Subject: Right arm for a doll robot, bench prototype

Hello,

We build small research robots to order. A university group wants a motor-driven right arm for a 60 cm doll that plays imitation games with children. Before the doll exists they will use the arm alone, on a bench stand, indoors. We expect to make two a year.

It needs five powered joints: shoulder forwards and sideways, upper arm turning, elbow, and forearm turning. The arm should swing from 40° behind the body to 120° in front, and sideways from hanging to 160°. The upper arm should turn 100°, the elbow should bend from straight to 80°, and the forearm should turn 160°. Please aim for 80°/s at every joint, so that it can follow a child's gesture. It must hold 200 g in the hand with the arm straight out. The hand need not open; we put the toy in it.

To suit the doll, the grip must be at least 190 mm from the shoulder centre and the fingertips at most 260 mm. The upper arm, elbow included, must pass a 65 mm sleeve. Arm and stand together may weigh 900 g. The arm must later come off the stand in one piece.

The shoulder centre must be 300 mm above the bench, which has two M5 threaded holes 44 mm apart. Our bench box supplies 9 V and at most 10 W, talks I2C, and has a stop switch for the motors. After a stop we still want to read the joint angles.

The arm must know its posture at switch-on without moving. A child may pull with 10 N at the hand against any end of travel, or move the arm while it is off; neither may damage it.

We are precision mechanics with lathes and mills. We can't have moulds made for two arms, and one fitter assembles everything.

Regards

**Design reasoning**

**What 200 g does to a doll's arm**

The hard case is the arm held level. I put the grip 216.5 mm from the shoulder: 108.5 mm to the elbow and 108 mm beyond. The payload then asks 0.2 × 9.81 × 0.2165 = 0.42 N m of the shoulder. I allow about 350 g for the moving arm, centred some 90 mm out, which adds 0.31 N m. The shoulder drives therefore need 0.73 N m, and I rate them at 0.8. At the elbow the payload takes 0.21 N m and a 120 g forearm about 0.07, so 0.28 against a rating of 0.3. Each gram in the forearm counts.

Should the motors sit in the arm at all? Cords from motors on the stand would take about 63 g out of it, but that relieves the shoulder by only some 0.05 N m. The cords would have to cross up to four turning joints and be kept tight. I put each motor beside the joint that it drives.

**Three shoulder axes in one point**

A child's shoulder turns about one point, so I let all three axes cross there. A cylinder turns in a fixed housing for flexion, a yoke on its end carries the cross shaft for sideways lifting, and the upper arm turns below that.

The sideways motor, 22 mm across and 58 mm long, lies inside the cylinder. The 28 mm bore leaves 3 mm round it for wires. A steel mitre pair, module 1 with 22 teeth, turns the corner to a 5 mm cross shaft. A flanged bearing right behind the pinion's teeth keeps their side load off the gearhead.

Flexion could have its motor in line behind the cylinder. That would lengthen the shoulder, block the wires' way and put all 0.8 N m through a 3 mm gearhead shaft, at 16 × 800 / (π × 27) = 151 MPa. I put a 15 mm motor under the housing with a 4:1 toothed belt, and the shaft sees a quarter of that. The belt runs on 60 grooves cut in the cylinder itself, between its two thin bearings. At 19.1 mm pitch radius it pulls 0.8 / 0.0191 = 42 N, or 58 N at the 1.1 N m peak. A jack screw in the motor bracket bears on the back plate's edge and holds the tension without relying on friction.

This drive is slow. Through 2184:1 it gives 35°/s. Geared for 80°/s, the same motor would give 0.8 × 35/80 = 0.35 N m, half of what the arm needs. The 22 mm motor pointing inwards would end 6 mm from the shoulder centre, inside the upper arm's 25 mm radius. Pointing outwards it would hang well past the housing. So the small motor won't do: the 22 mm one must go in, pointing outwards, with a quarter of its sideways gearing ahead of the belt. It adds about 60 g and, at 0.44 A, would bring the whole arm to 9 × 1.35 = 12.2 W, so the boards must then share one current limit. The sensor plate, with the pulley's outer bearing, stands where this motor must go, and two of the bench wires pass there; new places for them have to be worked out.

**Two motors side by side in the upper arm**

The upper arm holds its own turning motor and the elbow's, each 40 mm long. End to end they would add 26 mm and take the fingertips just past 260 mm. I set them side by side, 15 mm between centres, in a 50 mm tube with 2 mm walls. An elbow motor lying across the joint would fill the 45 mm between the fork's lugs, where gear and forearm must go. So it lies along the arm and drives through a brass mitre pair with 15 teeth. A bronze support holds the pinion's free end and ties it to the elbow shaft.

The tube turns on one four-point contact bearing, 30 × 42 × 7 mm. The payload alone tilts it with 0.2 × 9.81 × 0.18 = 0.35 N m. Two plain ball bearings set apart would lengthen the arm.

**Forearm and hand**

The forearm turns as one shell with a rigid hand. Inside it a 10 mm motor drives a spindle through 12 and 27 teeth. The shell's shape is free-form and hollow, which suits neither lathe nor mill, so it is sintered in PA12 with walls of about 1.6 mm. Only the 14 mm hub seat is bored afterwards, because it must run true to the mouth.

**Materials for two arms a year**

Nothing may need a mould, so the other mechanical pieces are turned, milled or cut from stock. Housing, cap, tube and fork are acetal, about half the weight of aluminium. Cylinder, yoke, neck and frames are aluminium 6061-T6, which is far stiffer. Cross shaft and elbow shaft are 420 stainless, hardened and then ground. The cylinder's grooves are hobbed, so the neighbouring diameter stays below their roots to let the hob run out.

The post is a 10 mm square aluminium tube with 1 mm walls. With the arm upright, 10 N at the grip bends it with 4.9 N m at the upper foot bolt, which is 69 MPa across the drilled section. It is springy, though: 10 N at shoulder height moves it about 2 mm.

**Six wires instead of thirty-six**

Each motor with encoder needs six wires and each angle sensor three. Run to the bench, four joints' worth would cross the shoulder: 36 wires. I give each joint its own 31 × 23 mm board, and only six wires pass from board to board: motor supply, logic supply and I2C. The stop switch cuts the motor pair, so the angles stay readable. A potentiometer at each joint gives the posture at switch-on, but flexion's sits on the motor's side of the belt and misses a jumped tooth.

The boards limit the motors to 0.15, 0.44, 0.15, 0.15 and 0.07 A, together 0.96 A. With 0.1 A for logic that is 9.5 W at 9 V. Flexion moved by hand at 115°/s makes its motor generate about 9 × 115/35 = 30 V, so each board has a 12 V suppressor across the motor pair. The wires cross flexion and elbow in loops clamped at both ends, so neither loop pulls at a plug.

**Putting it together**

Post, foot and back plate come first, then motor bracket and housing. The belt is laid in the housing before the cylinder slides through it. Forearm, elbow and upper arm are built on the bench. The finished arm is hung in the yoke, the cross shaft is pushed in from behind, and the rear cheek closes over it. Two bolts at the post's back release the whole arm. A new belt means drawing the cylinder out again.

**Check against the request**

- Five joints, travel: met. Flexion -45 to 135°, sideways -2 to 178°, upper arm 115°, elbow 90°, forearm 180°.
- 80°/s: missed at flexion, 35°/s. The others are geared for 95 to 115°/s unloaded; under load, to be tested.
- 200 g held straight out: to be tested. The estimate leaves little, with 0.73 of 0.8 N m at the shoulder and 0.28 of 0.3 at the elbow; a toy centred 10 mm beyond the grip uses up the rest there. The clutches and guards that the arm still needs will raise both loads, so both sums must be done again with their weight. What keeps the toy in the rigid hand's tapered hole isn't shown either: the buyer has to tell us what handle it has.
- Grip at 190 mm or more: met, 216.5 mm. Fingertips within 260 mm: met, about 236 mm.
- 65 mm sleeve: met, 56 mm over the ends of the elbow shaft.
- 900 g: 780 g estimated, 840 g with the larger flexion motor. That leaves 60 g for the five clutches, the guards and the thicker cheek, so this is open until their weight is known.
- Off the stand in one piece: met.
- Shoulder at 300 mm, M5 holes 44 mm apart: met.
- 9 V, I2C, angles after a stop: met. 10 W: 9.5 W with all five drives at their current limits at once, but 12.2 W with the larger flexion motor unless the boards share one limit; as these limits have a tolerance, to be tested.
- Posture at switch-on: met at four joints, missed at flexion. The flexion sensor is on the motor's side of the belt, so a jumped tooth, 6°, shows only when the axis is calibrated at its stops. The cylinder itself must drive this sensor; room for that has to be found.
- 10 N against the stops: missed at the sideways stop, to be tested at the others. A tight place is the sideways stop pin, which presses on the edge of its hole with about 270 MPa, close to the alloy's yield. With the pull at the fingertips it is nearly 300 MPa, above the yield of 276, so the rear cheek must be made thicker to seat the pin deeper. An adult's full force is too much for the stops.
- Moved by hand while off: the suppressors limit the motors' voltage, but their clamping voltage has yet to be compared with what the motor bridges withstand. In mid-travel, more than about 4 N at the grip loads the elbow's gears beyond their drive's peak, and 5 N the shoulder's; a child's 10 N is about twice that, so this is missed. Each drive needs a slipping clutch, set between its rated and peak torque and tested, with the angle sensor on the joint's side of it; its room and weight have to be worked out. The open gears at shoulder and elbow can also catch a child's fingers, and need guards.
- No moulds, one fitter: met.

The model that follows doesn't have these five changes yet: larger flexion motor, flexion sensor on the cylinder, clutches, thicker cheek and guards. All five hold up its release.

design.py (build123d, millimetres) builds the pieces and their assembly, and ends with product, the parts list, where each made piece names the folder of its shop programs. Its other words: bodies: what moves as one, the first standing still; joins: how the copies of a body hold; joints: a tree, each at 0 in the pose drawn; couples: gears, screws, belts and cables; cables: drawn only; order: each copy with the way it comes from, and how far; show: about six seconds of the product at work; stands: false if it is held, hung or bolted down; mounted: what a wall, door or bench holds; in_place: wound, tied or threaded where it sits; yearly: how many are made in a year; spec: the ratings, loads, sizes and flows of such a product; drives: what moves each axis; tools: tool points with their payload. Part 1 of 4:

FILE: design.py
"""Arm prototype: the five-axis right arm of a doll robot, on its bench post."""

import functools
import math

from build123d import *


# Axes. Shoulder, neck and upper arm pieces have their origin at the shoulder centre, forearm pieces at the elbow.
SHOULDER_HEIGHT, UPPER_ARM, GRIP = 300, 108.5, (8, 0, 108)
ABDUCTION, ARM_TURN, ELBOW_BEND, WRIST_TURN = -2, 18, 44, 25
FLEXION_RANGE, ABDUCTION_RANGE, ARM_RANGE, ELBOW_RANGE, WRIST_RANGE = (-45, 135), (-2, 178), (-45, 70), (0, 90), (-90, 90)

# Fits and fasteners
INCH = 25.4
EDGE = 0.3  # lead-in on seats, spigots and shaft ends
LOOSE, RUNNING, SLIP, PRESS = 0.12, 0.04, 0.03, 0.02  # on the diameter
SEAT_IN_METAL, SEAT_IN_ACETAL, SMALL_SEAT_IN_ACETAL, RUBBER_GRIP = 0.012, 0.08, 0.06, 0.3  # interference of seats
BONDED = 0.02  # play for retaining compound: the miniature bearings slide onto their spindle, and no press force passes through their balls
PITCH = {1.6: 0.35, 2: 0.4, 2.5: 0.45, 3: 0.5}
TAP_DRILL = {1.6: 1.25, 2: 1.6, 2.5: 2.05, 3: 2.5}
THREAD_DEPTH = {1.6: 5.5, 2: 5, 2.5: 6.5, 3: 7}  # of blind holes
CLEARANCE = {1.6: 1.8, 2: 2.2, 2.5: 2.7, 3: 3.4}
HEAD = {1.6: 3, 2: 3.8, 2.5: 4.5, 3: 5.5}
COUNTERBORE = {1.6: 3.3, 2: 4.2, 2.5: 4.8}
HEX_KEY = {1.6: 1.5, 2: 1.5, 2.5: 2, 3: 2.5}
SUNK_HEAD = 2.24  # ISO 10642 head, in thread diameters
POINT = 0.3  # length of a drill's point, in diameters
CLIP, SMALL_CLIP, CLIP_GROOVE_W, CLIP_T = (3.2, 7), (2.3, 6), 0.65, 0.6  # DIN 6799: groove and outside

# Ball bearings: bore, outside, width, and a flange's diameter and thickness
DRUM_BEARING = (1.375 * INCH, 1.625 * INCH, 5 / 32 * INCH)
ARM_BEARING = (30, 42, 7)  # preloaded, with four-point contact: it takes the arm's tilting moment by itself
WRIST_BEARING = (6, 10, 3)  # MR106
PULLEY_BEARING = (3, 10, 4)  # 623
PINION_BEARING = (8, 12, 3.5, 13.6, 0.8)  # MF128
OUTER_BEARING, INNER_BEARING = (4, 7, 2.5, 8.2, 0.6), (3, 7, 3, 8.1, 0.8)  # MF74 and F683, in the elbow's lugs
JOURNAL, SEAT_D, JOURNAL_L = DRUM_BEARING[0] + SEAT_IN_METAL, DRUM_BEARING[1] - SEAT_IN_ACETAL, DRUM_BEARING[2]
SPIGOT_D, CAP_BORE, WRIST_SEAT = ARM_BEARING[0] + SEAT_IN_ACETAL, ARM_BEARING[1] - SEAT_IN_ACETAL, WRIST_BEARING[1] - SEAT_IN_METAL
PULLEY_SEAT, PINION_SEAT, LUG_SEAT = PULLEY_BEARING[1] - SEAT_IN_METAL, PINION_BEARING[1] - SEAT_IN_METAL, OUTER_BEARING[1] - SMALL_SEAT_IN_ACETAL
FLANGE_D = CAP_BORE - SLIP  # the neck is centred in the bearing's own seat

# Gearmotors: diameter, length, pilot diameter, shaft diameter and length, screw size, circle and count
FLEXION_MOTOR = dict(d=15, length=36, pilot=6, shaft=3, reach=12, screw=2, circle=11, screws=2)
ABDUCTION_MOTOR = dict(d=22, length=58, pilot=8, shaft=4, reach=16, screw=2, circle=17, screws=3)
ARM_MOTOR = dict(FLEXION_MOTOR, length=40)
WRIST_MOTOR = dict(d=10, length=36, pilot=3.5, shaft=2, reach=7.5, screw=1.6, circle=7.6, screws=2)
FLAT = {2: 0.75, 3: 1, 4: 1.5, 6: 2.5}  # a shaft's flat, from its axis

# Gears: module, teeth, and shift or mounting distance, hub and set screw
SENSOR_PINION, SENSOR_WHEEL = (0.4, 12, 0.3), (0.4, 36, -0.3)
WRIST_PINION, WRIST_WHEEL = (0.4, 12, 0.3), (0.4, 27, -0.3)
BACKLASH = 0.04
SHOULDER_MITRE = dict(module=1, teeth=22, face=4.5, back=15.4, hub=14, screw=2.5, screw_at=13.7)
SHOULDER_PINION = dict(SHOULDER_MITRE, back=20.3, hub=7.4, screw_at=18)  # its hub is a journal, with the set screw behind the bearing
ELBOW_MITRE = dict(module=1, teeth=15, face=3.5, back=15, hub=12, screw=3, screw_at=11.8)

# Boards, sensors and connectors
BOARD_T, SPACER_H, LONG_SPACER_H, SPACER_D = 1, 2, 3, 4
BOARD_L, BOARD_W, BOARD_CORNER = 31, 23, 2
BOARD_HOLES = [(13, 9), (-13, -9)]
BUS_SOCKETS, MOTOR_SOCKET, SENSOR_SOCKET = [(-7.7, 3), (-13, 3)], (12.6, -3.5), (7, 6.5)
JST_SH = dict(pitch=1, width=2.9, socket=4.25, mated=6.3)  # bus and sensors; surface-mounted: no pin goes through a motor board
PICOBLADE = dict(pitch=1.25, width=3.7, socket=4.7, mated=5.7)  # motors; neither series mates with the other
SENSOR_BOARD_W, SENSOR_BOARD_X, SENSOR_BOARD_BORE = 14, (-7, 16.8), 4.5
SENSOR_HOLES, SENSOR_PLUG = [(8.6, 3.5), (8.6, -3.5)], (13.9, 0)
SOCKET_W, SOCKET_H, SOCKET_PITCH = 5.2, 7, 1.27  # Micro-MaTch, mated
SOCKET_PINS = [((-1) ** (k + 1) * SOCKET_PITCH, (1.5 - k) * SOCKET_PITCH) for k in range(4)]
TAIL_D, TAIL_HOLE, TAIL_L = 0.5, 0.8, 1  # its tails are clipped after soldering, to half the spacers' height
FLAT_POT = (11, 11, 2.1)
POT_D, POT_H, POT_EAR, POT_EAR_T, POT_TAB = 15, 5, 9.5, 1, 9.4
ROTOR_D, POT_MOUTH, POT_LIP = {3: 6, 4: 6, 6: 8}, {3: 4.6, 4: 4.6, 6: 6.6}, 0.3  # by the shaft's size
LEAD_R, LEAD_HOLE, SLEEVE_BORE = 8.8, 3, 2.2
GROMMET_HOLE, GROMMET_BORE, GROMMET_L, GROMMET_FLANGE, GROMMET_FLANGE_T, CORD_GRIP_PRESS = 6.5, 5, 3, 8, 0.8, 0.1
CLAMP_W, CLAMP_T, CLAMP_REACH, CLAMP_WALL, CLAMP_TUNNEL, CLAMP_SPACER_H = 4.4, 2, 9.5, 0.7, (4.5, 1.4), 8

# Stand
POST, POST_WALL, POST_X, POST_TOP = 10, 1, 83, 22
FOOT_L, FOOT_T, FOOT_W, FOOT_H, FOOT_FRONT = 56, 6, 20, 32, 8
FOOT_FILLET, FOOT_SLOT, FOOT_SCREWS_AT = 4, POST + 0.2, 16.5
STRAP_L, STRAP_T, STRAP_PITCH = 28, 2.5, 20
BENCH_HOLE, BENCH_PITCH = 5.5, 44  # M5 bench screws

# Shoulder housing and back plate
HOUSING_D, HOUSING_X, BLOCK_END, BLOCK_BACK = 47, (44.5, 89), 82, 24
PLATE_T, PLATE_X, PLATE_BOTTOM, PLATE_TAB_Z, PLATE_FILLET = 4, (45, BLOCK_END), -47.5, (-16, 14), 3
PLATE_EAR_END, PLATE_EAR_TOP, PLATE_CLAMP_AT, DRUM_CLAMP_TURN = 104, 3, (101, -11), 105  # for the clamps of the bus
PLATE_BACK = BLOCK_BACK + PLATE_T
POST_Y = PLATE_BACK + POST / 2
POST_SCREWS_AT, HOUSING_SCREW_X, HOUSING_SCREW_Z, SUPPLY_CLAMP_AT, SCREW_RELIEF = -1, (51, 67), 19, (58, -42), 1
RING_T, RING_BORE, RING_CIRCLE = 1.5, 39.4, 44.2
STOP_POST_D, STOP_POST_H, STOP_POST_R, STOP_POST_MARGIN = 3.4, 4.7, 21.6, 10
LUG_PIN, LUG_PIN_L, LUG_X, LUG_ROOT = 2, 8, 39.5, 14.5

# Belt drive, 2 mm GT
BELT_PITCH, BELT_W, BELT_T, BELT_LINE = 2, 9, 0.63, 0.254
TRACK_TEETH, PULLEY_TEETH, BELT_CENTRES, BELT_LEAN = 60, 15, 36.67, 23
TRACK_X, GROOVE_R, GROOVE_DEPTH, GROOVE_FLARE, GROOVE_TIP_R = (71.5, 81), 0.58, 0.76, 20, 0.15
TRACK_D = round(TRACK_TEETH * BELT_PITCH / math.pi - 2 * BELT_LINE, 2)
PULLEY_D = round(PULLEY_TEETH * BELT_PITCH / math.pi - 2 * BELT_LINE, 2)
PULLEY_FLANGE, PULLEY_X, PULLEY_SCREW_X = 12, (67, 82), 69.3
BELT_SLOT_W, BELT_SLOT_Y, BELT_SLOT_TOP, BELT_SLOT_R = 10, (-15, 21.5), -5, 3.2
BELT_X = sum(TRACK_X) / 2
PULLEY_AT = (BELT_CENTRES * math.sin(math.radians(BELT_LEAN)), -BELT_CENTRES * math.cos(math.radians(BELT_LEAN)))

# Motor bracket and the first axis' sensor
BRACKET_X, BRACKET_T, BRACKET_R, BRACKET_BAR_Y, BRACKET_BAR_Z = (64, 85), 2.5, 9, 14.5, (-46.5, -37.5)
PULLEY_ROOM = PULLEY_FLANGE / 2 + 2  # the belt, 1.4 thick over its teeth, goes on between flange and bar
BRACKET_SCREW_X, BRACKET_SCREW_Z, TENSION_TRAVEL = (67.5, 74.5), -43.5, 2
TOE_END, TOE_BACK, TOE_Z = 77.5, 29, (-53, -49)  # the toe reaches under the back plate and carries the jack screw
JACK_AT, JACK_L = (BRACKET_SCREW_X[1], BLOCK_BACK + PLATE_T / 2), 6
CLAMP_PLATE, CLAMP_PLATE_CORNER = (12, 8, 2), 1
SENSOR_ANGLE, SENSOR_CENTRES = 55, SENSOR_PINION[0] * (SENSOR_PINION[1] + SENSOR_WHEEL[1]) / 2
SENSOR_AT = (PULLEY_AT[0] + SENSOR_CENTRES * math.cos(math.radians(SENSOR_ANGLE)), PULLEY_AT[1] + SENSOR_CENTRES * math.sin(math.radians(SENSOR_ANGLE)))
SENSOR_PLATE_T, SENSOR_PLATE_CORNER, SENSOR_EAR_Y, SENSOR_EAR_T = 6.5, 2, 26.5, 3
SENSOR_PLATE = [(14, BRACKET_BAR_Z[0]), (24.5, BRACKET_BAR_Z[0]), (31.5, -32), (31.5, -19.5), (19, -19.5), (7.5, -30), (7.5, -38)]
SENSOR_PLATE_SCREW, DOWELS, DOWEL, DOWEL_L, DOWEL_DEPTH = (21, -44), [(16.5, -44), (22, -40)], 2, 8, 4
PINION_STUB, PINION_NECK, PINION_COLLAR, WHEEL_W, WHEEL_BOSS, WHEEL_SHAFT = 5, 0.5, 4, 2, 0.4, 12.5
LEAD_PLUG_AT = (52.5, 225)  # along the flexion motor, and round it

# Rotating cylinder
DRUM_D, DRUM_BORE, DRUM_WAIST, DRUM_FRONT, DRUM_WALL, DRUM_PILOT, DRUM_PILOT_L = 34.8, 28, 36, 21, 4, PINION_SEAT, 1.2
WIRE_SLOT_R, WIRE_SLOT_W, WIRE_SLOT_ANGLE = 12.7, 2.5, 30
YOKE_SCREW_R, YOKE_SCREW_ANGLE, YOKE_SCREW_RECESS, MOTOR_SCREW_RECESS = 12.6, 35, 2.6, 2.1

# Yoke and cross shaft
YOKE_W, YOKE_H, YOKE_TIP, YOKE_BASE = 46, 24, -12, 16
FRONT_CHEEK, REAR_CHEEK, EAR_X, EAR_Y = 6.5, 3.5, 11.5, 14
BOSS_D, BOSS_X, PINION_SHOULDER = 14.6, 13.6, 9.2  # round the pinion's bearing
POCKET_W, POCKET_DEPTH, SPARE_HOLES, SPARE_HOLE, SPARE_DEPTH = 15, 2.5, [(12, 8), (12, -8)], 1.6, 4
POCKET_HOLE_Z, POCKET_HOLE_DEPTH = -5.5, 2.5
CHEEK_SCREWS = [(14, 7), (14, -7)]
FRONT_INSIDE, REAR_INSIDE = FRONT_CHEEK - YOKE_W / 2, YOKE_W / 2 - REAR_CHEEK
CROSS_SHAFT, CROSS_COLLAR, CROSS_Y, CROSS_PIN, CROSS_PIN_L, CROSS_PIN_DEPTH = 5, 7, (-21, 29), 2, 12, 13
SHOULDER_BUSH = dict(bore=CROSS_SHAFT, d=7, grip=PRESS, length=4, flange=10, flange_t=1)  # PTFE-lined, ISO 3547
LOBE_R, LOBE_T, LOBE_ROOT, LOBE_FILLET, LOBE_MARGIN, CHEEK_PIN, CHEEK_PIN_L, CHEEK_PIN_R = 7.5, 2.5, 0.6, 1.6, 15, 3, 8, 6.6
YOKE_CLAMP_AT, YOKE_CLAMP_TURN = (18.3, 16.5), -42

# Neck, cap and arm tube
ARM_D, ARM_WALL = 50, 2
CAP_TOP, ROOF_X, ROOF_SLOPE, CAP_LIP, CAP_LIP_BORE = -21.4, 7.8, 35, 2, 39
BEARING_TOP = -33.4
BEARING_BOTTOM = BEARING_TOP - ARM_BEARING[2]
CAP_BOTTOM = BEARING_BOTTOM - CAP_LIP
NECK_R, NECK_Y, NECK_INNER, NECK_FILLET, GUSSET_TOP, GUSSET_FOOT = 7, (-6, 10), 2.5, 3.2, -11, -13.5
NECK_RECESS, NECK_RECESS_Z, NECK_POCKET, NECK_POCKET_Z, NECK_BORE_Z = 39, -31, 25, -26, -20.5
WIRE_HOLE_AT, WIRE_HOLE_DEPTH = (-11.8, -10.8), 11
CAP_SCREW_Z, CAP_SCREW_ANGLES, HEAD_SINK = -24.4, (270, 73, 107), 0.15
NECK_SCREW_Z, NECK_SCREW_ANGLES, NECK_TAP_R = -23.6, (45, -45), 9
DOG_ANGLE, DOG_ARC, DOG_R, DOG_H, DOG_CORNER = 60, 15, 22.3, 2.2, 0.9  # the tube's stop
NOTCH_R, NOTCH_H, NOTCH_CORNER, NOTCH_MARGIN = 22, 2.2, 1.1, DOG_ARC / 2 + 2
TUBE_TOP, TUBE_END, SPIGOT_BORE, SPIGOT_SHOULDER, TUBE_STEP, TUBE_STEP_Z = -42.8, -89, 23, 33, 40, -47
MOTOR_PLATE_D, MOTOR_PLATE_T, MOTOR_PLATE_CIRCLE, PLATE_PILOT_L = 34, 2, 26.6, 1.5
SPIGOT_GAP = 0.25  # under the motor plate's pilot, so that the plate clamps the bearing's inner ring
PLATE_PILOT_END = BEARING_TOP - PLATE_PILOT_L
SPIGOT_TOP = PLATE_PILOT_END - SPIGOT_GAP
PLATE_SLOT_R, PLATE_SLOT_W, PLATE_SLOT_ARC, LINING_T, POT_ANGLE = 9.3, 2.8, (146, 276), 0.25, 30

# Elbow fork
FORK_TOP, FORK_FLOOR, FORK_BOTTOM, FORK_RECESS, RIM_D = -82.5, -87.5, -91.5, 36, 52
LUG_W, LUG_INSIDE, LUG_OUTSIDE, LUG_END, LUG_CORNER = 14, 22.5, 25.6, -119, 2
ELBOW_MOTOR_X, MOTOR_NOTCH, PINION_ROOM, FORK_HOLE, FORK_HOLE_AT = -15, 16, 8.6, 6, (-7, 12.8)
FORK_SCREW_Z, FORK_SCREW_ANGLES = -85.5, (35, 125, 305)
ELBOW_STOP_W, ELBOW_STOP_Y, ELBOW_STOP_END, HEEL_PIN_DEPTH, HEEL_PIN_LEAN = 7, (-13, -5), -100, 4, 19
SUPPORT_T, SUPPORT_W, SUPPORT_EYE, SUPPORT_Y, SUPPORT_FILLET, SUPPORT_RECESS = 5, 4, 10, 11.5, 2.2, 5
ELBOW_CLAMP_Z = -104
PILOT, PILOT_L, PILOT_END, PILOT_PLAY, SUPPORT_PLAY = 3, 6, 2.8, 0.05, 0.1
ELBOW_SHAFT, ELBOW_SHAFT_END = OUTER_BEARING[0], 28
ELBOW_STEP, DRIVE_FLAT, SENSOR_FLAT_FROM, CLIP_PLAY = 22, (-6, 11), 15.5, 0.1  # both flats end short of the journals
ELBOW_CLIP_X = (-LUG_OUTSIDE - OUTER_BEARING[4] - CLIP_PLAY, ELBOW_MOTOR_X - SUPPORT_T / 2 - CLIP_PLAY, LUG_OUTSIDE + INNER_BEARING[4] + CLIP_PLAY)
ELBOW_GROOVES = [(ELBOW_CLIP_X[0] - CLIP_GROOVE_W, CLIP), (ELBOW_CLIP_X[1] - CLIP_GROOVE_W, CLIP), (ELBOW_CLIP_X[2], SMALL_CLIP)]
HOLDER_W, HOLDER_H, HOLDER_T, HOLDER_BASE_X, HOLDER_WING_Z = 20, 40, 2, -6, -81.5  # from box tube
HOLDER_SCREW_X, ARM_BOARD_Z = (-1.5, 7.5), -65.5

# Forearm
BAR, BAR_X, BAR_END = 15, WRIST_PINION[0] * (WRIST_PINION[1] + WRIST_WHEEL[1]) / 2, 31
BAR_POCKET, BAR_POCKET_Z, BAR_POCKET_DEPTH, BAR_POCKET_R, BAR_SCREW_Y = 10, (4.5, 22), 12.5, 3.2, 4
STOP_SCREW_Z, STOP_SCREW_H = 11, 0.5
END_RING_D, END_RING_T, END_RING_RECESS = 36.4, 2.5, 0.5
FRAME_FOOT_D, FRAME_D, FRAME_FOOT_T, FRAME_WEB_X, FRAME_SCREW_R = 32, 26, 4, (0.6, 2.6), 13
FRAME_START = BAR_END + END_RING_T - END_RING_RECESS
SEAT_Z, SEAT_REGISTER, SEAT_STEP, BEARING_RELIEF, WRIST_SCREW_RECESS = (69.5, 73.5), 22, 1, 8.6, 1.8
MOTOR_WAY, MOTOR_WAY_AT = 12, (8.7, 0)  # passes the wrist motor with its lead beside it
FOREARM_HOLE_AT, FOREARM_BOARD_Z, WRIST_POT_ANGLE = (-9.5, -5.5), 53.2, 150
GEAR_W, GEAR_BOSS, GEAR_BOSS_D, COVER_D, COVER_LIP = 3, 0.5, 7, 24.6, 0.8
SPINDLE_FLOAT = 0.2  # end room between the bearings until they are bonded, so that the cover's screws don't load their balls
COVER_INSIDE = SEAT_Z[1] + GEAR_W + 2 * GEAR_BOSS
COVER_END = COVER_INSIDE + WRIST_BEARING[2] + COVER_LIP
HUB_D, HUB_Z, HUB_VENT, SPINDLE_END, SHELL_SCREW_Y = 14, (87, 97), 3, 95, 11.5
HUB_MIDDLE = (HUB_Z[0] + SPINDLE_END) / 2
WRIST_PIN, WRIST_PIN_L, WRIST_PIN_R, WRIST_PIN_MARGIN, SHELL_LUG, SHELL_LUG_AT = 1.5, 8, 14.3, 13, (3, 4, 3), (13.7, 37.6)

# Forearm shell and hand. Rows: outer edge (x, z), inner edge (x, z), half thickness, fullness
SHELL_GAP, SHELL_MOUTH, COLLAR_END = 0.6, FRAME_FOOT_D + 1.4, 38  # the shell runs clear of end ring and frame
SHELL_START = BAR_END + END_RING_T + SHELL_GAP
SHELL_ROWS = [
    ((-17.5, 37), (17.5, 37), 17.5, 2), ((-17, 46), (17, 46), 17, 2), ((-16.5, 55), (16.5, 55), 16.5, 2),
    ((-15.9, 64), (15.9, 64), 15.9, 2), ((-15.2, 73), (15.2, 73), 15.2, 2), ((-14.6, 81), (14.9, 80.5), 14.6, 2),
    ((-15.6, 88), (16.9, 86), 14.1, 2.1), ((-18.2, 95), (19, 91), 13.4, 2.3), ((-18.8, 103), (20.9, 95.5), 12.6, 2.5),
    ((-14.6, 110.3), (22.6, 100), 11.8, 2.6), ((-7.8, 116.2), (24.1, 104), 10.9, 2.6), ((-0.2, 120.8), (25.4, 108), 9.8, 2.6),
    ((7.6, 124.5), (26.3, 111.5), 8.5, 2.6), ((15.4, 126.6), (26.9, 114.6), 6.6, 2.6), ((22.6, 126), (27.2, 117.6), 3.4, 2.6)]
PALM_HOLLOW = [(15, (5.5, 105.5), 8.6), (7, (7.2, 108), 7), (-2, (7.5, 111.5), 4.6), (-15, (7.5, 112.5), 4.2)]  # y, centre, radius
THUMB_GAP, THUMB_GAP_LINE, PALM_BLEND, FINGER_BLEND = 3.2, ((7.5, 113.4), (32, 124.6)), 1.5, 1
SHELL_INSIDE = [(SHELL_MOUTH + 2 * EDGE, SHELL_START), (SHELL_MOUTH, SHELL_START + EDGE), (SHELL_MOUTH, FRAME_START + FRAME_FOOT_T), (31.6, COLLAR_END),
                (27.3, 73.5), (25.8, 81.5), (24.2, 86)]
HUB_SEAT = [(HUB_D + 3, 86.5), (HUB_D, 88), (HUB_D, HUB_Z[1]), (0, HUB_Z[1])]  # bored after sintering; its floor stops on the hub


def polar(radius, angle):
    return radius * math.cos(math.radians(angle)), radius * math.sin(math.radians(angle))


def arc(radius, start, end):
    return Edge.make_circle(radius, start_angle=start, end_angle=end)


def spot(origin, normal, x_dir=None):
    """A place on a face, with z pointing out of the work."""
    return Location(Plane(origin=origin, x_dir=x_dir, z_dir=normal))


def radial(radius, angle, z):
    return spot((*polar(radius, angle), z), (*polar(1, angle), 0), (0, 0, 1))


def deeper(spots, depth):
    return [s * Pos(0, 0, -depth) for s in spots]


def far_side(spots, thickness):
    return [s * Rot(180, 0, 0) for s in deeper(spots, thickness)]


def face_screws(motor, face, height):
    """The screws round a gearmotor's shaft, with their heads at a height over its face."""
    return [face * Pos(*polar(motor["circle"] / 2, 360 * k / motor["screws"]), height) for k in range(motor["screws"])]


def board_spots(board, holes, height):
    return [board * Pos(x, y, height) for x, y in holes]


def ears(pot, height):
    return [pot * Pos(0, y, height) for y in (POT_EAR, -POT_EAR)]


def roof_z(x):
    return CAP_TOP - max(abs(x) - ROOF_X, 0) * math.tan(math.radians(ROOF_SLOPE))


def tip_d(gear):
    module, teeth, shift = gear
    return module * (teeth + 2 + 2 * shift)


PX, NX, PY, NY, PZ, NZ = (1, 0, 0), (-1, 0, 0), (0, 1, 0), (0, -1, 0), (0, 0, 1), (0, 0, -1)

# Where motors, boards and sensors sit on their links
FLEXION_FACE = spot((BRACKET_X[0], *PULLEY_AT), PX, PY)
ABDUCTION_FACE = spot((DRUM_FRONT + DRUM_WALL, 0, 0), NX, PY)
ARM_FACE = Pos(0, 0, BEARING_TOP) * Rot(0, 0, POT_ANGLE)
ELBOW_FACE = spot((ELBOW_MOTOR_X, 0, FORK_FLOOR), NZ, PY)
WRIST_FACE = spot((BAR_X, 0, SEAT_Z[0]), PZ, PY)
FLEXION_BOARD = spot((61, PLATE_BACK + LONG_SPACER_H, -19.5), PY, PX)
ABDUCTION_BOARD = spot((HOUSING_X[1] + SPACER_H, 0, 0), PX, PY)
ARM_BOARDS = [spot((0, side * (HOLDER_W / 2 + SPACER_H), ARM_BOARD_Z), (0, side, 0), NZ) for side in (-1, 1)]
WRIST_BOARD = spot((FRAME_WEB_X[0] - SPACER_H, 0, FOREARM_BOARD_Z), NX, PZ)
# A potentiometer is at mid-track when its rotor's flat faces the socket or the terminal block, that is +x; the dead band lies half a turn from there.
FLEXION_SENSOR = spot((BRACKET_X[1] + SENSOR_PLATE_T + SPACER_H, *SENSOR_AT), PX, PY)
ABDUCTION_SENSOR = spot((0, YOKE_W / 2 + SPACER_H, 0), PY, NZ)
ELBOW_SENSOR = spot((LUG_INSIDE - SPACER_H, 0, -UPPER_ARM), NX, PZ)
ARM_POT = Pos(0, 0, BEARING_TOP + MOTOR_PLATE_T) * Rot(0, 0, POT_ANGLE)
WRIST_POT = Pos(0, 0, COVER_END) * Rot(0, 0, WRIST_POT_ANGLE)
SPINDLE_TURN = WRIST_POT_ANGLE - 90

# Cable clamps and grommets, each on the face that carries it
SUPPLY_CLAMP = spot((SUPPLY_CLAMP_AT[0], PLATE_BACK, SUPPLY_CLAMP_AT[1]), PY, PZ)
YOKE_CLAMP = Pos(*YOKE_CLAMP_AT, YOKE_H / 2) * Rot(0, 0, YOKE_CLAMP_TURN)
PLATE_CLAMP = spot((PLATE_CLAMP_AT[0], PLATE_BACK, PLATE_CLAMP_AT[1]), PY, PX)
DRUM_CLAMP = ABDUCTION_BOARD * Pos(*BOARD_HOLES[1], BOARD_T + CLAMP_SPACER_H) * Rot(0, 0, DRUM_CLAMP_TURN)
ELBOW_CLAMP = spot((ELBOW_MOTOR_X, SUPPORT_Y + SUPPORT_W / 2, ELBOW_CLAMP_Z), PY, NZ)
NECK_GROMMET = Pos(*WIRE_HOLE_AT, roof_z(WIRE_HOLE_AT[0])) * Rot(0, -ROOF_SLOPE, 0)
FOREARM_GROMMET, CORD_GRIP = spot((*FOREARM_HOLE_AT, BAR_END), NZ), Pos(*FOREARM_HOLE_AT, FRAME_START + FRAME_FOOT_T)
LEAD_PLUG = FLEXION_FACE * radial(FLEXION_MOTOR["d"] / 2, LEAD_PLUG_AT[1], LEAD_PLUG_AT[0] - BRACKET_X[0])
ARM_LEAD, WRIST_LEAD = (pot * Pos(LEAD_R, 0) for pot in (ARM_POT, WRIST_POT))

# Screws and pins, each at the face on which its head bears
STRAP_HOLES = [(STRAP_PITCH / 2, 0), (-STRAP_PITCH / 2, 0)]
STRAP_SEATS = [spot((0, POST / 2, z), PY, PZ) for z in (FOOT_SCREWS_AT, SHOULDER_HEIGHT + POST_SCREWS_AT)]  # on the post's back
FOOT_SCREWS, POST_SCREWS = (board_spots(seat, STRAP_HOLES, STRAP_T) for seat in STRAP_SEATS)
BENCH_SCREWS = [Pos(side * BENCH_PITCH / 2, -FOOT_FRONT / 2, FOOT_T) for side in (1, -1)]
POST_HOLES = deeper(FOOT_SCREWS + POST_SCREWS, STRAP_T)
POST_TAPS = board_spots(spot((POST_X, PLATE_BACK, POST_SCREWS_AT), PY, PZ), STRAP_HOLES, 0)
HOUSING_SCREWS = [spot((x, PLATE_BACK, z), PY) for x in HOUSING_SCREW_X for z in (HOUSING_SCREW_Z, -HOUSING_SCREW_Z)]
RELIEF_SPOT = FLEXION_BOARD * Pos(*BOARD_HOLES[1], -LONG_SPACER_H - PLATE_T)
RING_SEATS = [spot((HOUSING_X[0], 0, 0), NX, NY), spot((HOUSING_X[1], 0, 0), PX, PY)]
RING_HOLES = [polar(RING_CIRCLE / 2, angle) for angle in range(0, 360, 90)]
STOP_POSTS = [polar(STOP_POST_R, angle) for angle in (FLEXION_RANGE[0] - STOP_POST_MARGIN, FLEXION_RANGE[1] + STOP_POST_MARGIN)]
LUG_SPOT = spot((LUG_X, -LUG_ROOT, 0), NY)
BRACKET_SCREWS = [spot((x, PLATE_BACK + CLAMP_PLATE[2], BRACKET_SCREW_Z), PY) for x in BRACKET_SCREW_X]
JACK_SPOT, JACK_SCREW = (spot((*JACK_AT, z), NZ) for z in (TOE_Z[0], PLATE_BOTTOM - JACK_L))
SENSOR_PLATE_SPOT = spot((BRACKET_X[1] + SENSOR_PLATE_T, *SENSOR_PLATE_SCREW), PX)
DOWEL_SPOTS = [spot((BRACKET_X[1], y, z), PX) for y, z in DOWELS]
PULLEY_SEAT_SPOT = spot((BRACKET_X[1], *PULLEY_AT), NX)
FLEXION_SCREWS = face_screws(FLEXION_MOTOR, FLEXION_FACE, BRACKET_T)
ABDUCTION_SCREWS = face_screws(ABDUCTION_MOTOR, ABDUCTION_FACE, DRUM_WALL - MOTOR_SCREW_RECESS)
YOKE_SCREWS = [spot((YOKE_BASE + YOKE_SCREW_RECESS, *polar(YOKE_SCREW_R, half + side * YOKE_SCREW_ANGLE)), NX) for half in (0, 180) for side in (1, -1)]
BOSS_SPOT, KEY_WAY_SPOT = spot((BOSS_X, 0, 0), NX), spot((SHOULDER_PINION["screw_at"], 0, -YOKE_H / 2), NZ)
SPARE_SPOTS = [spot((x, -YOKE_W / 2, z), NY) for x, z in SPARE_HOLES]
POCKET_SPOT = spot((0, POCKET_DEPTH - YOKE_W / 2, POCKET_HOLE_Z), NY)
CHEEK_SPOTS = [spot((x, YOKE_W / 2, z), PY) for x, z in CHEEK_SCREWS]
CHEEK_PIN_SPOT = spot((CHEEK_PIN_R, YOKE_W / 2, 0), PY)
CROSS_HOLES = [(0, 0), (0, -SHOULDER_MITRE["screw_at"])]
CAP_SCREWS = [radial(ARM_D / 2 - HEAD_SINK, angle, CAP_SCREW_Z) for angle in CAP_SCREW_ANGLES]
NECK_TAPS = [radial(FLANGE_D / 2, angle, CAP_SCREW_Z) for angle in CAP_SCREW_ANGLES]
NECK_WAYS = [radial(FLANGE_D / 2, angle, NECK_SCREW_Z) for angle in NECK_SCREW_ANGLES]
ARM_SCREWS = face_screws(ARM_MOTOR, ARM_FACE, MOTOR_PLATE_T)
MOTOR_PLATE_SCREWS = [Pos(*polar(MOTOR_PLATE_CIRCLE / 2, angle), BEARING_TOP + MOTOR_PLATE_T) for angle in (90, 210, 330)]
SPIGOT_TAPS = deeper(MOTOR_PLATE_SCREWS, MOTOR_PLATE_T + PLATE_PILOT_L + SPIGOT_GAP)
FORK_SCREWS = [radial(ARM_D / 2 - HEAD_SINK, angle, FORK_SCREW_Z) for angle in FORK_SCREW_ANGLES]
ELBOW_SCREWS = face_screws(ARM_MOTOR, ELBOW_FACE, FORK_FLOOR - FORK_BOTTOM)
SUPPORT_SCREW = Pos(ELBOW_MOTOR_X, SUPPORT_Y, FORK_TOP - SUPPORT_RECESS)
PILOT_SPOT = Pos(ELBOW_MOTOR_X, 0, SUPPORT_EYE / 2 - UPPER_ARM)
HOLDER_SCREWS = [Pos(x, 0, FORK_FLOOR + HOLDER_T) for x in HOLDER_SCREW_X]
LUG_SCREWS = [s * Rot(180, 0, 0) for s in board_spots(ELBOW_SENSOR, SENSOR_HOLES, LUG_INSIDE - LUG_OUTSIDE - SPACER_H + 0.1)]
ELBOW_SEATS = [spot((side * LUG_OUTSIDE, 0, -UPPER_ARM), (side, 0, 0)) for side in (-1, 1)]
BAR_SCREWS = [Pos(BAR_X, y, FRAME_START) for y in (BAR_SCREW_Y, -BAR_SCREW_Y)]
BAR_SET_SCREW = spot((BAR_X, -BAR / 2, 0), NY)
HEEL_PIN_SPOT = Pos(BAR_X, 0, 0) * Rot(180 + HEEL_PIN_LEAN, 0, 0) * Pos(0, 0, BAR / 2)
STOP_SCREW_SPOT = spot((BAR_X, BAR / 2, STOP_SCREW_Z), PY)
FRAME_SCREWS = [spot((*polar(FRAME_SCREW_R, angle), BAR_END), NZ) for angle in (60, 180, 300)]
WRIST_SCREWS = face_screws(WRIST_MOTOR, WRIST_FACE, SEAT_Z[1] - SEAT_Z[0] - WRIST_SCREW_RECESS)
WRIST_PINS = [spot((*polar(WRIST_PIN_R, angle), FRAME_START), NZ) for angle in (WRIST_RANGE[0] - WRIST_PIN_MARGIN, WRIST_RANGE[1] + WRIST_PIN_MARGIN)]
SHELL_SCREW = spot((0, -SHELL_SCREW_Y, HUB_MIDDLE), NY)
HUB_THREADS = {3: radial(HUB_D / 2, WRIST_POT_ANGLE, HUB_MIDDLE), 2: radial(HUB_D / 2, 270, HUB_MIDDLE)}

# Turned outlines: (diameter, place along the axis)
DRUM_NOSE = [(DRUM_PILOT - SLIP - 2 * EDGE, DRUM_FRONT - DRUM_PILOT_L), (DRUM_PILOT - SLIP, DRUM_FRONT - DRUM_PILOT_L + EDGE), (DRUM_PILOT - SLIP, DRUM_FRONT),
             (DRUM_D - 2 * EDGE, DRUM_FRONT), (DRUM_D, DRUM_FRONT + EDGE), (DRUM_D, HOUSING_X[0] - 0.5)]
DRUM_FRONT_SEAT = [(JOURNAL, HOUSING_X[0]), (JOURNAL, HOUSING_X[0] + JOURNAL_L), (DRUM_WAIST, HOUSING_X[0] + JOURNAL_L), (DRUM_WAIST, TRACK_X[0]), (TRACK_D, TRACK_X[0])]
DRUM_REAR_SEAT = [(TRACK_D, TRACK_X[1]), (DRUM_WAIST, TRACK_X[1]), (DRUM_WAIST, HOUSING_X[1] - JOURNAL_L), (JOURNAL, HOUSING_X[1] - JOURNAL_L),
                  (JOURNAL, HOUSING_X[1] - EDGE), (JOURNAL - 2 * EDGE, HOUSING_X[1])]
DRUM_INSIDE = [(DRUM_BORE, HOUSING_X[1]), (DRUM_BORE, DRUM_FRONT + DRUM_WALL), (ABDUCTION_MOTOR["pilot"], DRUM_FRONT + DRUM_WALL), (ABDUCTION_MOTOR["pilot"], DRUM_FRONT - DRUM_PILOT_L)]
STUB_D, PULLEY_JOURNAL, PULLEY_JOURNAL_FROM = FLEXION_MOTOR["shaft"] + PRESS, PULLEY_BEARING[0] - BONDED, BRACKET_X[1] - PULLEY_X[1]
PINION_TEETH, PINION_END = (PINION_NECK, PINION_NECK + WHEEL_W), PULLEY_JOURNAL_FROM + PULLEY_BEARING[2] + 1
SENSOR_PINION_STUB = [(STUB_D - 2 * EDGE, -PINION_STUB), (STUB_D, EDGE - PINION_STUB), (STUB_D, 0), (PINION_COLLAR, 0), (PINION_COLLAR, PINION_TEETH[0]), (tip_d(SENSOR_PINION), PINION_TEETH[0])]
SENSOR_PINION_JOURNAL = [(tip_d(SENSOR_PINION), PINION_TEETH[1]), (PULLEY_JOURNAL, PINION_TEETH[1]), (PULLEY_JOURNAL, PINION_END - EDGE), (PULLEY_JOURNAL - 2 * EDGE, PINION_END)]
PULLEY_SEAT_BORE = [(PULLEY_SEAT + 2 * EDGE, 0), (PULLEY_SEAT, -EDGE), (PULLEY_SEAT, -PULLEY_BEARING[2]), (BEARING_RELIEF, -PULLEY_BEARING[2]), (BEARING_RELIEF, -SENSOR_PLATE_T)]
PINION_BEARING_X, PINION_JOURNAL = BOSS_X - PINION_BEARING[4], PINION_BEARING[0] - BONDED
PINION_HUB = [(PINION_SHOULDER, PINION_BEARING_X), (PINION_JOURNAL, PINION_BEARING_X), (PINION_JOURNAL, PINION_BEARING_X + PINION_BEARING[2]),
              (SHOULDER_PINION["hub"], PINION_BEARING_X + PINION_BEARING[2] + EDGE)]
WHEEL_SHAFT_D, WHEEL_CLIP_Z = 4 - RUNNING, SENSOR_PLATE_T + 0.1
SENSOR_WHEEL_OUTSIDE = [(tip_d(SENSOR_WHEEL), -0.1 - WHEEL_BOSS - WHEEL_W), (tip_d(SENSOR_WHEEL), -0.1 - WHEEL_BOSS), (7, -0.1 - WHEEL_BOSS), (7, -0.1), (WHEEL_SHAFT_D, -0.1),
                        (WHEEL_SHAFT_D, WHEEL_SHAFT - EDGE), (WHEEL_SHAFT_D - 2 * EDGE, WHEEL_SHAFT)]
CROSS_D, CROSS_END_D, CROSS_STEP = CROSS_SHAFT - RUNNING, 4 - RUNNING, YOKE_W / 2 + 0.5
COLLAR_Y = (NECK_Y[1], REAR_INSIDE - SHOULDER_BUSH["flange_t"] - 0.1)
CROSS_FLAT_FROM, LOBE_Y = CROSS_STEP + 1, (COLLAR_Y[1] - LOBE_T, COLLAR_Y[1])
CROSS_FRONT = [(CROSS_D - 2 * EDGE, CROSS_Y[0]), (CROSS_D, CROSS_Y[0] + EDGE), (CROSS_D, COLLAR_Y[0]), (CROSS_COLLAR, COLLAR_Y[0])]
LOBE_BLANK = [(CROSS_COLLAR, LOBE_Y[0] - LOBE_ROOT), (CROSS_COLLAR + 2 * LOBE_ROOT, LOBE_Y[0]), *[(2 * LOBE_R + 1, y) for y in LOBE_Y]]
CROSS_REAR = [(CROSS_D, COLLAR_Y[1]), (CROSS_D, CROSS_STEP - EDGE), (CROSS_D - 2 * EDGE, CROSS_STEP), (CROSS_END_D, CROSS_STEP),
              (CROSS_END_D, CROSS_Y[1] - EDGE), (CROSS_END_D - 2 * EDGE, CROSS_Y[1])]
NECK_OUTSIDE = [(FLANGE_D - 2 * EDGE, BEARING_TOP), (FLANGE_D, BEARING_TOP + EDGE), (FLANGE_D, NECK_R + 1)]
NECK_INSIDE = [(NECK_RECESS, BEARING_TOP), (NECK_RECESS, NECK_RECESS_Z), (NECK_POCKET, NECK_RECESS_Z), (NECK_POCKET, NECK_POCKET_Z)]
CAP_OUTSIDE = [(ARM_D - 2 * EDGE, CAP_BOTTOM), (ARM_D, CAP_BOTTOM + EDGE), (ARM_D, CAP_TOP)]
CAP_INSIDE = [(CAP_BORE + 2 * EDGE, CAP_TOP), (CAP_BORE, CAP_TOP - EDGE), (CAP_BORE, BEARING_BOTTOM), (CAP_LIP_BORE, BEARING_BOTTOM), (CAP_LIP_BORE, CAP_BOTTOM)]
TUBE_BORE = ARM_D - 2 * ARM_WALL
TUBE_OUTSIDE = [(SPIGOT_D - 2 * EDGE, SPIGOT_TOP), (SPIGOT_D, SPIGOT_TOP - EDGE), (SPIGOT_D, BEARING_BOTTOM), (SPIGOT_SHOULDER, BEARING_BOTTOM),
                (SPIGOT_SHOULDER, TUBE_TOP), (ARM_D - 2 * EDGE, TUBE_TOP), (ARM_D, TUBE_TOP - EDGE), (ARM_D, TUBE_END)]
TUBE_INSIDE = [(TUBE_BORE + 2 * EDGE, TUBE_END), (TUBE_BORE, TUBE_END + EDGE), (TUBE_BORE, TUBE_STEP_Z), (TUBE_STEP, TUBE_STEP_Z), (TUBE_STEP, TUBE_TOP - ARM_WALL),
               (SPIGOT_BORE + 2, TUBE_TOP - ARM_WALL), (SPIGOT_BORE, TUBE_TOP - ARM_WALL + 1), (SPIGOT_BORE, SPIGOT_TOP)]
PLATE_PILOT = ARM_BEARING[0] - BONDED  # centres the motor in the bearing's bore
MOTOR_PLATE_OUTSIDE = [(PLATE_PILOT - 2 * EDGE, PLATE_PILOT_END), (PLATE_PILOT, PLATE_PILOT_END + EDGE), (PLATE_PILOT, BEARING_TOP), (MOTOR_PLATE_D, BEARING_TOP),
                       (MOTOR_PLATE_D, BEARING_TOP + MOTOR_PLATE_T)]
MOTOR_PLATE_INSIDE = [(SPIGOT_BORE, PLATE_PILOT_END), (SPIGOT_BORE, BEARING_TOP), (ARM_MOTOR["pilot"], BEARING_TOP), (ARM_MOTOR["pilot"], BEARING_TOP + MOTOR_PLATE_T)]
FORK_SPIGOT = TUBE_BORE - LOOSE
FORK_OUTSIDE = [(FORK_SPIGOT - 2 * EDGE, FORK_TOP), (FORK_SPIGOT, FORK_TOP - EDGE), (FORK_SPIGOT, TUBE_END), (RIM_D - 2 * EDGE, TUBE_END), (RIM_D, TUBE_END - EDGE), (RIM_D, LUG_END)]
ELBOW_D, ELBOW_END_D = ELBOW_SHAFT - BONDED, INNER_BEARING[0] - BONDED
ELBOW_SHAFT_OUTSIDE = [(ELBOW_D - 2 * EDGE, -ELBOW_SHAFT_END), (ELBOW_D, EDGE - ELBOW_SHAFT_END), (ELBOW_D, ELBOW_STEP - (ELBOW_D - ELBOW_END_D) / 2), (ELBOW_END_D, ELBOW_STEP),
                       (ELBOW_END_D, ELBOW_SHAFT_END - EDGE), (ELBOW_END_D - 2 * EDGE, ELBOW_SHAFT_END)]
END_RING_OUTSIDE = [(END_RING_D - 2 * EDGE, BAR_END), (END_RING_D, BAR_END + EDGE), (END_RING_D, BAR_END + END_RING_T)]
END_RING_INSIDE = [(FRAME_FOOT_D, BAR_END + END_RING_T), (FRAME_FOOT_D, FRAME_START)]
FOOT_D, REGISTER_D = FRAME_FOOT_D - SLIP, SEAT_REGISTER - SLIP
FRAME_OUTSIDE = [(REGISTER_D - 2 * EDGE, SEAT_Z[1]), (REGISTER_D, SEAT_Z[1] - EDGE), (REGISTER_D, SEAT_Z[1] - SEAT_STEP), (FRAME_D, SEAT_Z[1] - SEAT_STEP),
                 (FRAME_D, FRAME_START + FRAME_FOOT_T), (FOOT_D - 2 * EDGE, FRAME_START + FRAME_FOOT_T), (FOOT_D, FRAME_START + FRAME_FOOT_T - EDGE),
                 (FOOT_D, FRAME_START + EDGE), (FOOT_D - 2 * EDGE, FRAME_START)]
SEAT_FLOOR = SEAT_Z[1] - WRIST_BEARING[2]
FRAME_INSIDE = [(WRIST_SEAT + 2 * EDGE, SEAT_Z[1]), (WRIST_SEAT, SEAT_Z[1] - EDGE), (WRIST_SEAT, SEAT_FLOOR), (BEARING_RELIEF, SEAT_FLOOR), (BEARING_RELIEF, SEAT_FLOOR - 0.3)]
COVER_OUTSIDE = [(COVER_D, SEAT_Z[1] - SEAT_STEP), (COVER_D, COVER_END)]
COVER_BORES = [(SEAT_REGISTER + 2 * EDGE, SEAT_Z[1] - SEAT_STEP), (SEAT_REGISTER, SEAT_Z[1] - SEAT_STEP + EDGE), (SEAT_REGISTER, COVER_INSIDE),
               (WRIST_SEAT + 2 * EDGE, COVER_INSIDE), (WRIST_SEAT, COVER_INSIDE + EDGE), (WRIST_SEAT, COVER_END - COVER_LIP),
               (BEARING_RELIEF, COVER_END - COVER_LIP), (BEARING_RELIEF, COVER_END)]
SPINDLE, GEAR_Z = WRIST_BEARING[0], (SEAT_Z[1] + GEAR_BOSS, COVER_INSIDE - GEAR_BOSS)
SPINDLE_SEAT_D, SPINDLE_END_D = SPINDLE - BONDED, SPINDLE - SLIP
SPINDLE_BACK = [(SPINDLE_SEAT_D - 2 * EDGE, SEAT_FLOOR), (SPINDLE_SEAT_D, SEAT_FLOOR + EDGE), (SPINDLE_SEAT_D, SEAT_Z[1]), (GEAR_BOSS_D, SEAT_Z[1]), (GEAR_BOSS_D, GEAR_Z[0]), (tip_d(WRIST_WHEEL), GEAR_Z[0])]
SPINDLE_FRONT = [(tip_d(WRIST_WHEEL), GEAR_Z[1]), (GEAR_BOSS_D, GEAR_Z[1]), (GEAR_BOSS_D, COVER_INSIDE - SPINDLE_FLOAT), (SPINDLE_SEAT_D, COVER_INSIDE - SPINDLE_FLOAT),
                 (SPINDLE_SEAT_D, COVER_END - COVER_LIP), (SPINDLE_END_D, COVER_END), (SPINDLE_END_D, SPINDLE_END - EDGE), (SPINDLE_END_D - 2 * EDGE, SPINDLE_END)]
HUB_OUTSIDE = [(HUB_D - RUNNING, HUB_Z[0]), (HUB_D - RUNNING, HUB_Z[1] - 0.5), (HUB_D - RUNNING - 1, HUB_Z[1])]
HUB_INSIDE = [(SPINDLE + 2 * EDGE, HUB_Z[0]), (SPINDLE, HUB_Z[0] + EDGE), (SPINDLE, SPINDLE_END), (HUB_VENT, SPINDLE_END), (HUB_VENT, HUB_Z[1])]


def half_section(outline, axis="Z"):
    """The face that is revolved for a turned outline."""
    place = {"X": lambda r, h: (h, r, 0), "Y": lambda r, h: (r, h, 0), "Z": lambda r, h: (r, 0, h)}[axis]
    return Face(Wire.make_polygon([place(d / 2, h) for d, h in outline]))


def solid_bar(outline):
    return [(0, outline[0][1]), *outline, (0, outline[-1][1])]


def hole_tool(outline):
    return Solid.revolve(half_section(solid_bar(outline)) if outline[-1][0] else half_section([(0, outline[0][1]), *outline]), 360, Axis.Z)


def drilled(d, depth):
    return hole_tool([(d, 0), (d, -depth), (0, -depth - POINT * d)])

def reamed(d, depth):
    """A through hole with a lead-in at both ends."""
    return hole_tool([(d + 2 * EDGE, 0), (d, -EDGE), (d, EDGE - depth), (d + 2 * EDGE, -depth)])


def tapped(m):
    """A blind thread; the drill goes three pitches deeper."""
    core, depth = TAP_DRILL[m], THREAD_DEPTH[m]
    floor = depth + 3 * PITCH[m]
    return hole_tool([(m, 0), (m, -depth), (core, -depth), (core, -floor), (0, -floor - POINT * core)])


def through(d, depth):
    return hole_tool([(d, 0), (d, -depth)])


def countersunk(m, depth):
    head, d = SUNK_HEAD * m, CLEARANCE[m]
    return hole_tool([(head + 0.6, 0.3), (d, (d - head) / 2), (d, -depth)])


def counterbored(m, depth, recess):
    return hole_tool([(COUNTERBORE[m], recess), (COUNTERBORE[m], 0), (CLEARANCE[m], 0), (CLEARANCE[m], -depth)])


def flank(module, teeth, shift, backlash):
    """The root radius, then radius and half tooth angle at the start, the middle and the tip of a 20 degree involute flank."""
    pitch, angle = module * teeth / 2, math.radians(20)
    base, involute = pitch * math.cos(angle), lambda a: math.tan(a) - a
    half = (module * (math.pi / 2 + 2 * shift * math.tan(angle)) - backlash) / (2 * pitch) + involute(angle)
    root, tip = pitch + module * (shift - 1.25), pitch + module * (shift + 1)
    start = max(root, base)
    return root, [(r, math.degrees(half - involute(math.acos(base / r)))) for r in (start, (start + tip) / 2, tip)]


def tooth_gap(module, teeth, shift, backlash, centre=0.0):
    """The gap between two teeth, about the x axis; the gear's axis lies at x = centre."""
    root, points = flank(module, teeth, shift, backlash)
    side = lambda sign: [Vector(*polar(r, sign * (180 / teeth - half))) + Vector(centre, 0) for r, half in points]
    left, right = side(1), side(-1)
    out, sink = Vector(module / 2, 0), Vector(points[0][0] - root, 0)
    rim = [left[2], left[2] + out, right[2] + out, right[2]]
    floor = [right[0], right[0] - sink, left[0] - sink, left[0]] if sink.X > 0.01 else [right[0], left[0]]
    lines = [Edge.make_line(a, b) for corners in (rim, floor) for a, b in zip(corners, corners[1:])]
    return Face(Wire([Edge.make_three_point_arc(*left), Edge.make_three_point_arc(*right), *lines]))


def tooth_gaps(gear, z):
    """All gaps of a spur gear at height z, with a tooth on the x axis."""
    gap = tooth_gap(*gear, BACKLASH)
    return [Pos(0, 0, z) * Rot(0, 0, 360 * (k + 0.5) / gear[1]) * gap for k in range(gear[1])]


def belt_grooves(d, teeth):
    """The grooves of a 2 mm GT pulley: a round root, and flanks that flare out to rounded tips."""
    root = Vector(d / 2 - GROOVE_DEPTH + GROOVE_R, 0)
    foot = root + Vector(polar(GROOVE_R, 90 + GROOVE_FLARE))
    flank = [foot, foot + Vector(polar(GROOVE_DEPTH, GROOVE_FLARE))]
    with BuildSketch() as groove:
        with Locations(root):
            Circle(GROOVE_R)
        Polygon(*[(p.X, -p.Y) for p in flank], *flank[::-1], align=None)
    with BuildSketch() as wheel:
        Circle(d / 2)
        with PolarLocations(0, teeth):
            add(groove.face(), mode=Mode.SUBTRACT)
        fillet([v for v in wheel.vertices() if math.hypot(v.X, v.Y) > d / 2 - 0.01], GROOVE_TIP_R)
    return Face(Wire.make_circle(d / 2 + GROOVE_DEPTH), [wheel.face().outer_wire()])


def sector(radius, start, end):
    rim = arc(radius, start, end)
    return Face(Wire([rim, Edge.make_line(rim @ 1, (0, 0)), Edge.make_line((0, 0), rim @ 0)]))


def d_section(d, flat):
    """A round with a flat toward +y."""
    half = math.sqrt(d * d / 4 - flat * flat)
    return Face(Wire([Edge.make_line((half, flat), (-half, flat)), Edge.make_three_point_arc((-half, flat), (0, -d / 2), (half, flat))]))


def roof_outline():
    """The two slopes of neck and cap and what lies under them, from the side."""
    far = ARM_D / 2 + 1
    return Face(Wire.make_polygon([(-far, CAP_BOTTOM), (far, CAP_BOTTOM), *[(x, roof_z(x)) for x in (far, ROOF_X, -ROOF_X, -far)]]))


# Stand and fixed shoulder

def make_foot():
    with BuildPart() as foot:
        with BuildSketch(Plane.XZ.offset(-POST / 2)) as outline:
            Rectangle(FOOT_L, FOOT_T, align=(Align.CENTER, Align.MIN))
            Rectangle(FOOT_W, FOOT_H, align=(Align.CENTER, Align.MIN))
            fillet([v for v in outline.vertices() if abs(v.Y - FOOT_T) < 0.01 and abs(v.X) < FOOT_W], FOOT_FILLET)
        extrude(amount=POST + FOOT_FRONT)
        Box(FOOT_SLOT, POST, 2 * FOOT_H, mode=Mode.SUBTRACT)
        with Locations(*deeper(FOOT_SCREWS, STRAP_T + POST)):
            add(through(3, FOOT_FRONT), mode=Mode.SUBTRACT)
        with Locations(*BENCH_SCREWS):
            Hole(BENCH_HOLE / 2)
    return foot.part


def make_post():
    with BuildPart() as post:
        with BuildSketch():
            Rectangle(POST, POST)
            Rectangle(POST - 2 * POST_WALL, POST - 2 * POST_WALL, mode=Mode.SUBTRACT)
        extrude(amount=SHOULDER_HEIGHT + POST_TOP)
        with Locations(*POST_HOLES):
            add(through(CLEARANCE[3], POST), mode=Mode.SUBTRACT)
    return post.part


def make_post_strap():
    """Leads the pull of two through-bolts into the post's side walls."""
    with BuildPart() as strap:
        Box(STRAP_L, POST, STRAP_T, align=(Align.CENTER, Align.CENTER, Align.MIN))
        with Locations(*STRAP_HOLES):
            Hole(CLEARANCE[3] / 2)
    return strap.part


def make_back_plate():
    """Ties housing and motor bracket to the post, whose two bolts are screwed into it."""
    tab_end = POST_X + POST / 2
    nooks = [(PLATE_X[1], z) for z in PLATE_TAB_Z] + [(tab_end, PLATE_EAR_TOP)]
    with BuildPart() as plate:
        with BuildSketch(Plane.XZ.offset(-PLATE_BACK)) as outline:
            Polygon((PLATE_X[0], PLATE_BOTTOM), (PLATE_X[1], PLATE_BOTTOM), nooks[0], (PLATE_EAR_END, PLATE_TAB_Z[0]), (PLATE_EAR_END, PLATE_EAR_TOP), nooks[2],
                    (tab_end, PLATE_TAB_Z[1]), nooks[1], (PLATE_X[1], HOUSING_D / 2), (PLATE_X[0], HOUSING_D / 2), align=None)
            fillet([v for v in outline.vertices() if (round(v.X), round(v.Y)) in nooks], PLATE_FILLET)
        extrude(amount=PLATE_T)
        with BuildSketch(Plane.XZ.offset(-PLATE_BACK)):  # slots that tension the belt
            with Locations(*[(x, BRACKET_SCREW_Z) for x in BRACKET_SCREW_X]):
                SlotCenterToCenter(TENSION_TRAVEL, CLEARANCE[2.5], rotation=90)
        extrude(amount=PLATE_T, mode=Mode.SUBTRACT)
        with Locations(*HOUSING_SCREWS):
            add(countersunk(3, PLATE_T), mode=Mode.SUBTRACT)
        with Locations(*POST_TAPS):
            add(through(3, PLATE_T), mode=Mode.SUBTRACT)
        with Locations(SUPPLY_CLAMP, PLATE_CLAMP, *board_spots(FLEXION_BOARD, BOARD_HOLES, -LONG_SPACER_H)):
            add(through(2, PLATE_T), mode=Mode.SUBTRACT)
    return plate.part


def make_housing():
    with BuildPart() as housing:
        with BuildSketch(Plane.YZ.offset(HOUSING_X[0])):
            Circle(HOUSING_D / 2)
        extrude(amount=HOUSING_X[1] - HOUSING_X[0])
        with BuildSketch(Plane.YZ.offset(HOUSING_X[0])):
            Rectangle(BLOCK_BACK, HOUSING_D, align=(Align.MIN, Align.CENTER))
        extrude(amount=BLOCK_END - HOUSING_X[0])
        with Locations(RING_SEATS[1]):
            add(reamed(SEAT_D, HOUSING_X[1] - HOUSING_X[0]), mode=Mode.SUBTRACT)
        with BuildSketch(Plane.XY.offset(BELT_SLOT_TOP)):
            with Locations((BELT_X, sum(BELT_SLOT_Y) / 2)):
                RectangleRounded(BELT_SLOT_W, BELT_SLOT_Y[1] - BELT_SLOT_Y[0], BELT_SLOT_R)
        extrude(amount=-HOUSING_D / 2, mode=Mode.SUBTRACT)
        with Locations(*RING_SEATS), Locations(*RING_HOLES):
            add(tapped(1.6), mode=Mode.SUBTRACT)
        with Locations(*deeper(HOUSING_SCREWS, PLATE_T)):
            add(tapped(3), mode=Mode.SUBTRACT)
        with Locations(RELIEF_SPOT):  # room for the tip of the first board's upper screw
            add(drilled(CLEARANCE[3], SCREW_RELIEF), mode=Mode.SUBTRACT)
    return housing.part


def make_retaining_ring():
    with BuildPart() as ring:
        with BuildSketch():
            Circle(HOUSING_D / 2)
            Circle(RING_BORE / 2, mode=Mode.SUBTRACT)
        extrude(amount=RING_T)
        with Locations(*RING_HOLES):
            Hole(CLEARANCE[1.6] / 2)
    return ring.part


def make_stop_ring():
    with BuildPart() as ring:
        add(make_retaining_ring())
        with BuildSketch(Plane.XY.offset(RING_T)):
            with Locations(*STOP_POSTS):
                Circle(STOP_POST_D / 2)
        extrude(amount=STOP_POST_H)
    return ring.part


def make_clamp_plate():
    """Bridges the back plate's slots under the heads of the bracket's screws."""
    with BuildPart() as plate:
        with BuildSketch(Plane.XZ.offset(-PLATE_BACK)):
            with Locations((sum(BRACKET_SCREW_X) / 2, BRACKET_SCREW_Z)):
                RectangleRounded(*CLAMP_PLATE[:2], CLAMP_PLATE_CORNER)
        extrude(amount=-CLAMP_PLATE[2])
        with Locations(*BRACKET_SCREWS):
            add(through(CLEARANCE[2.5], CLAMP_PLATE[2]), mode=Mode.SUBTRACT)
    return plate.part
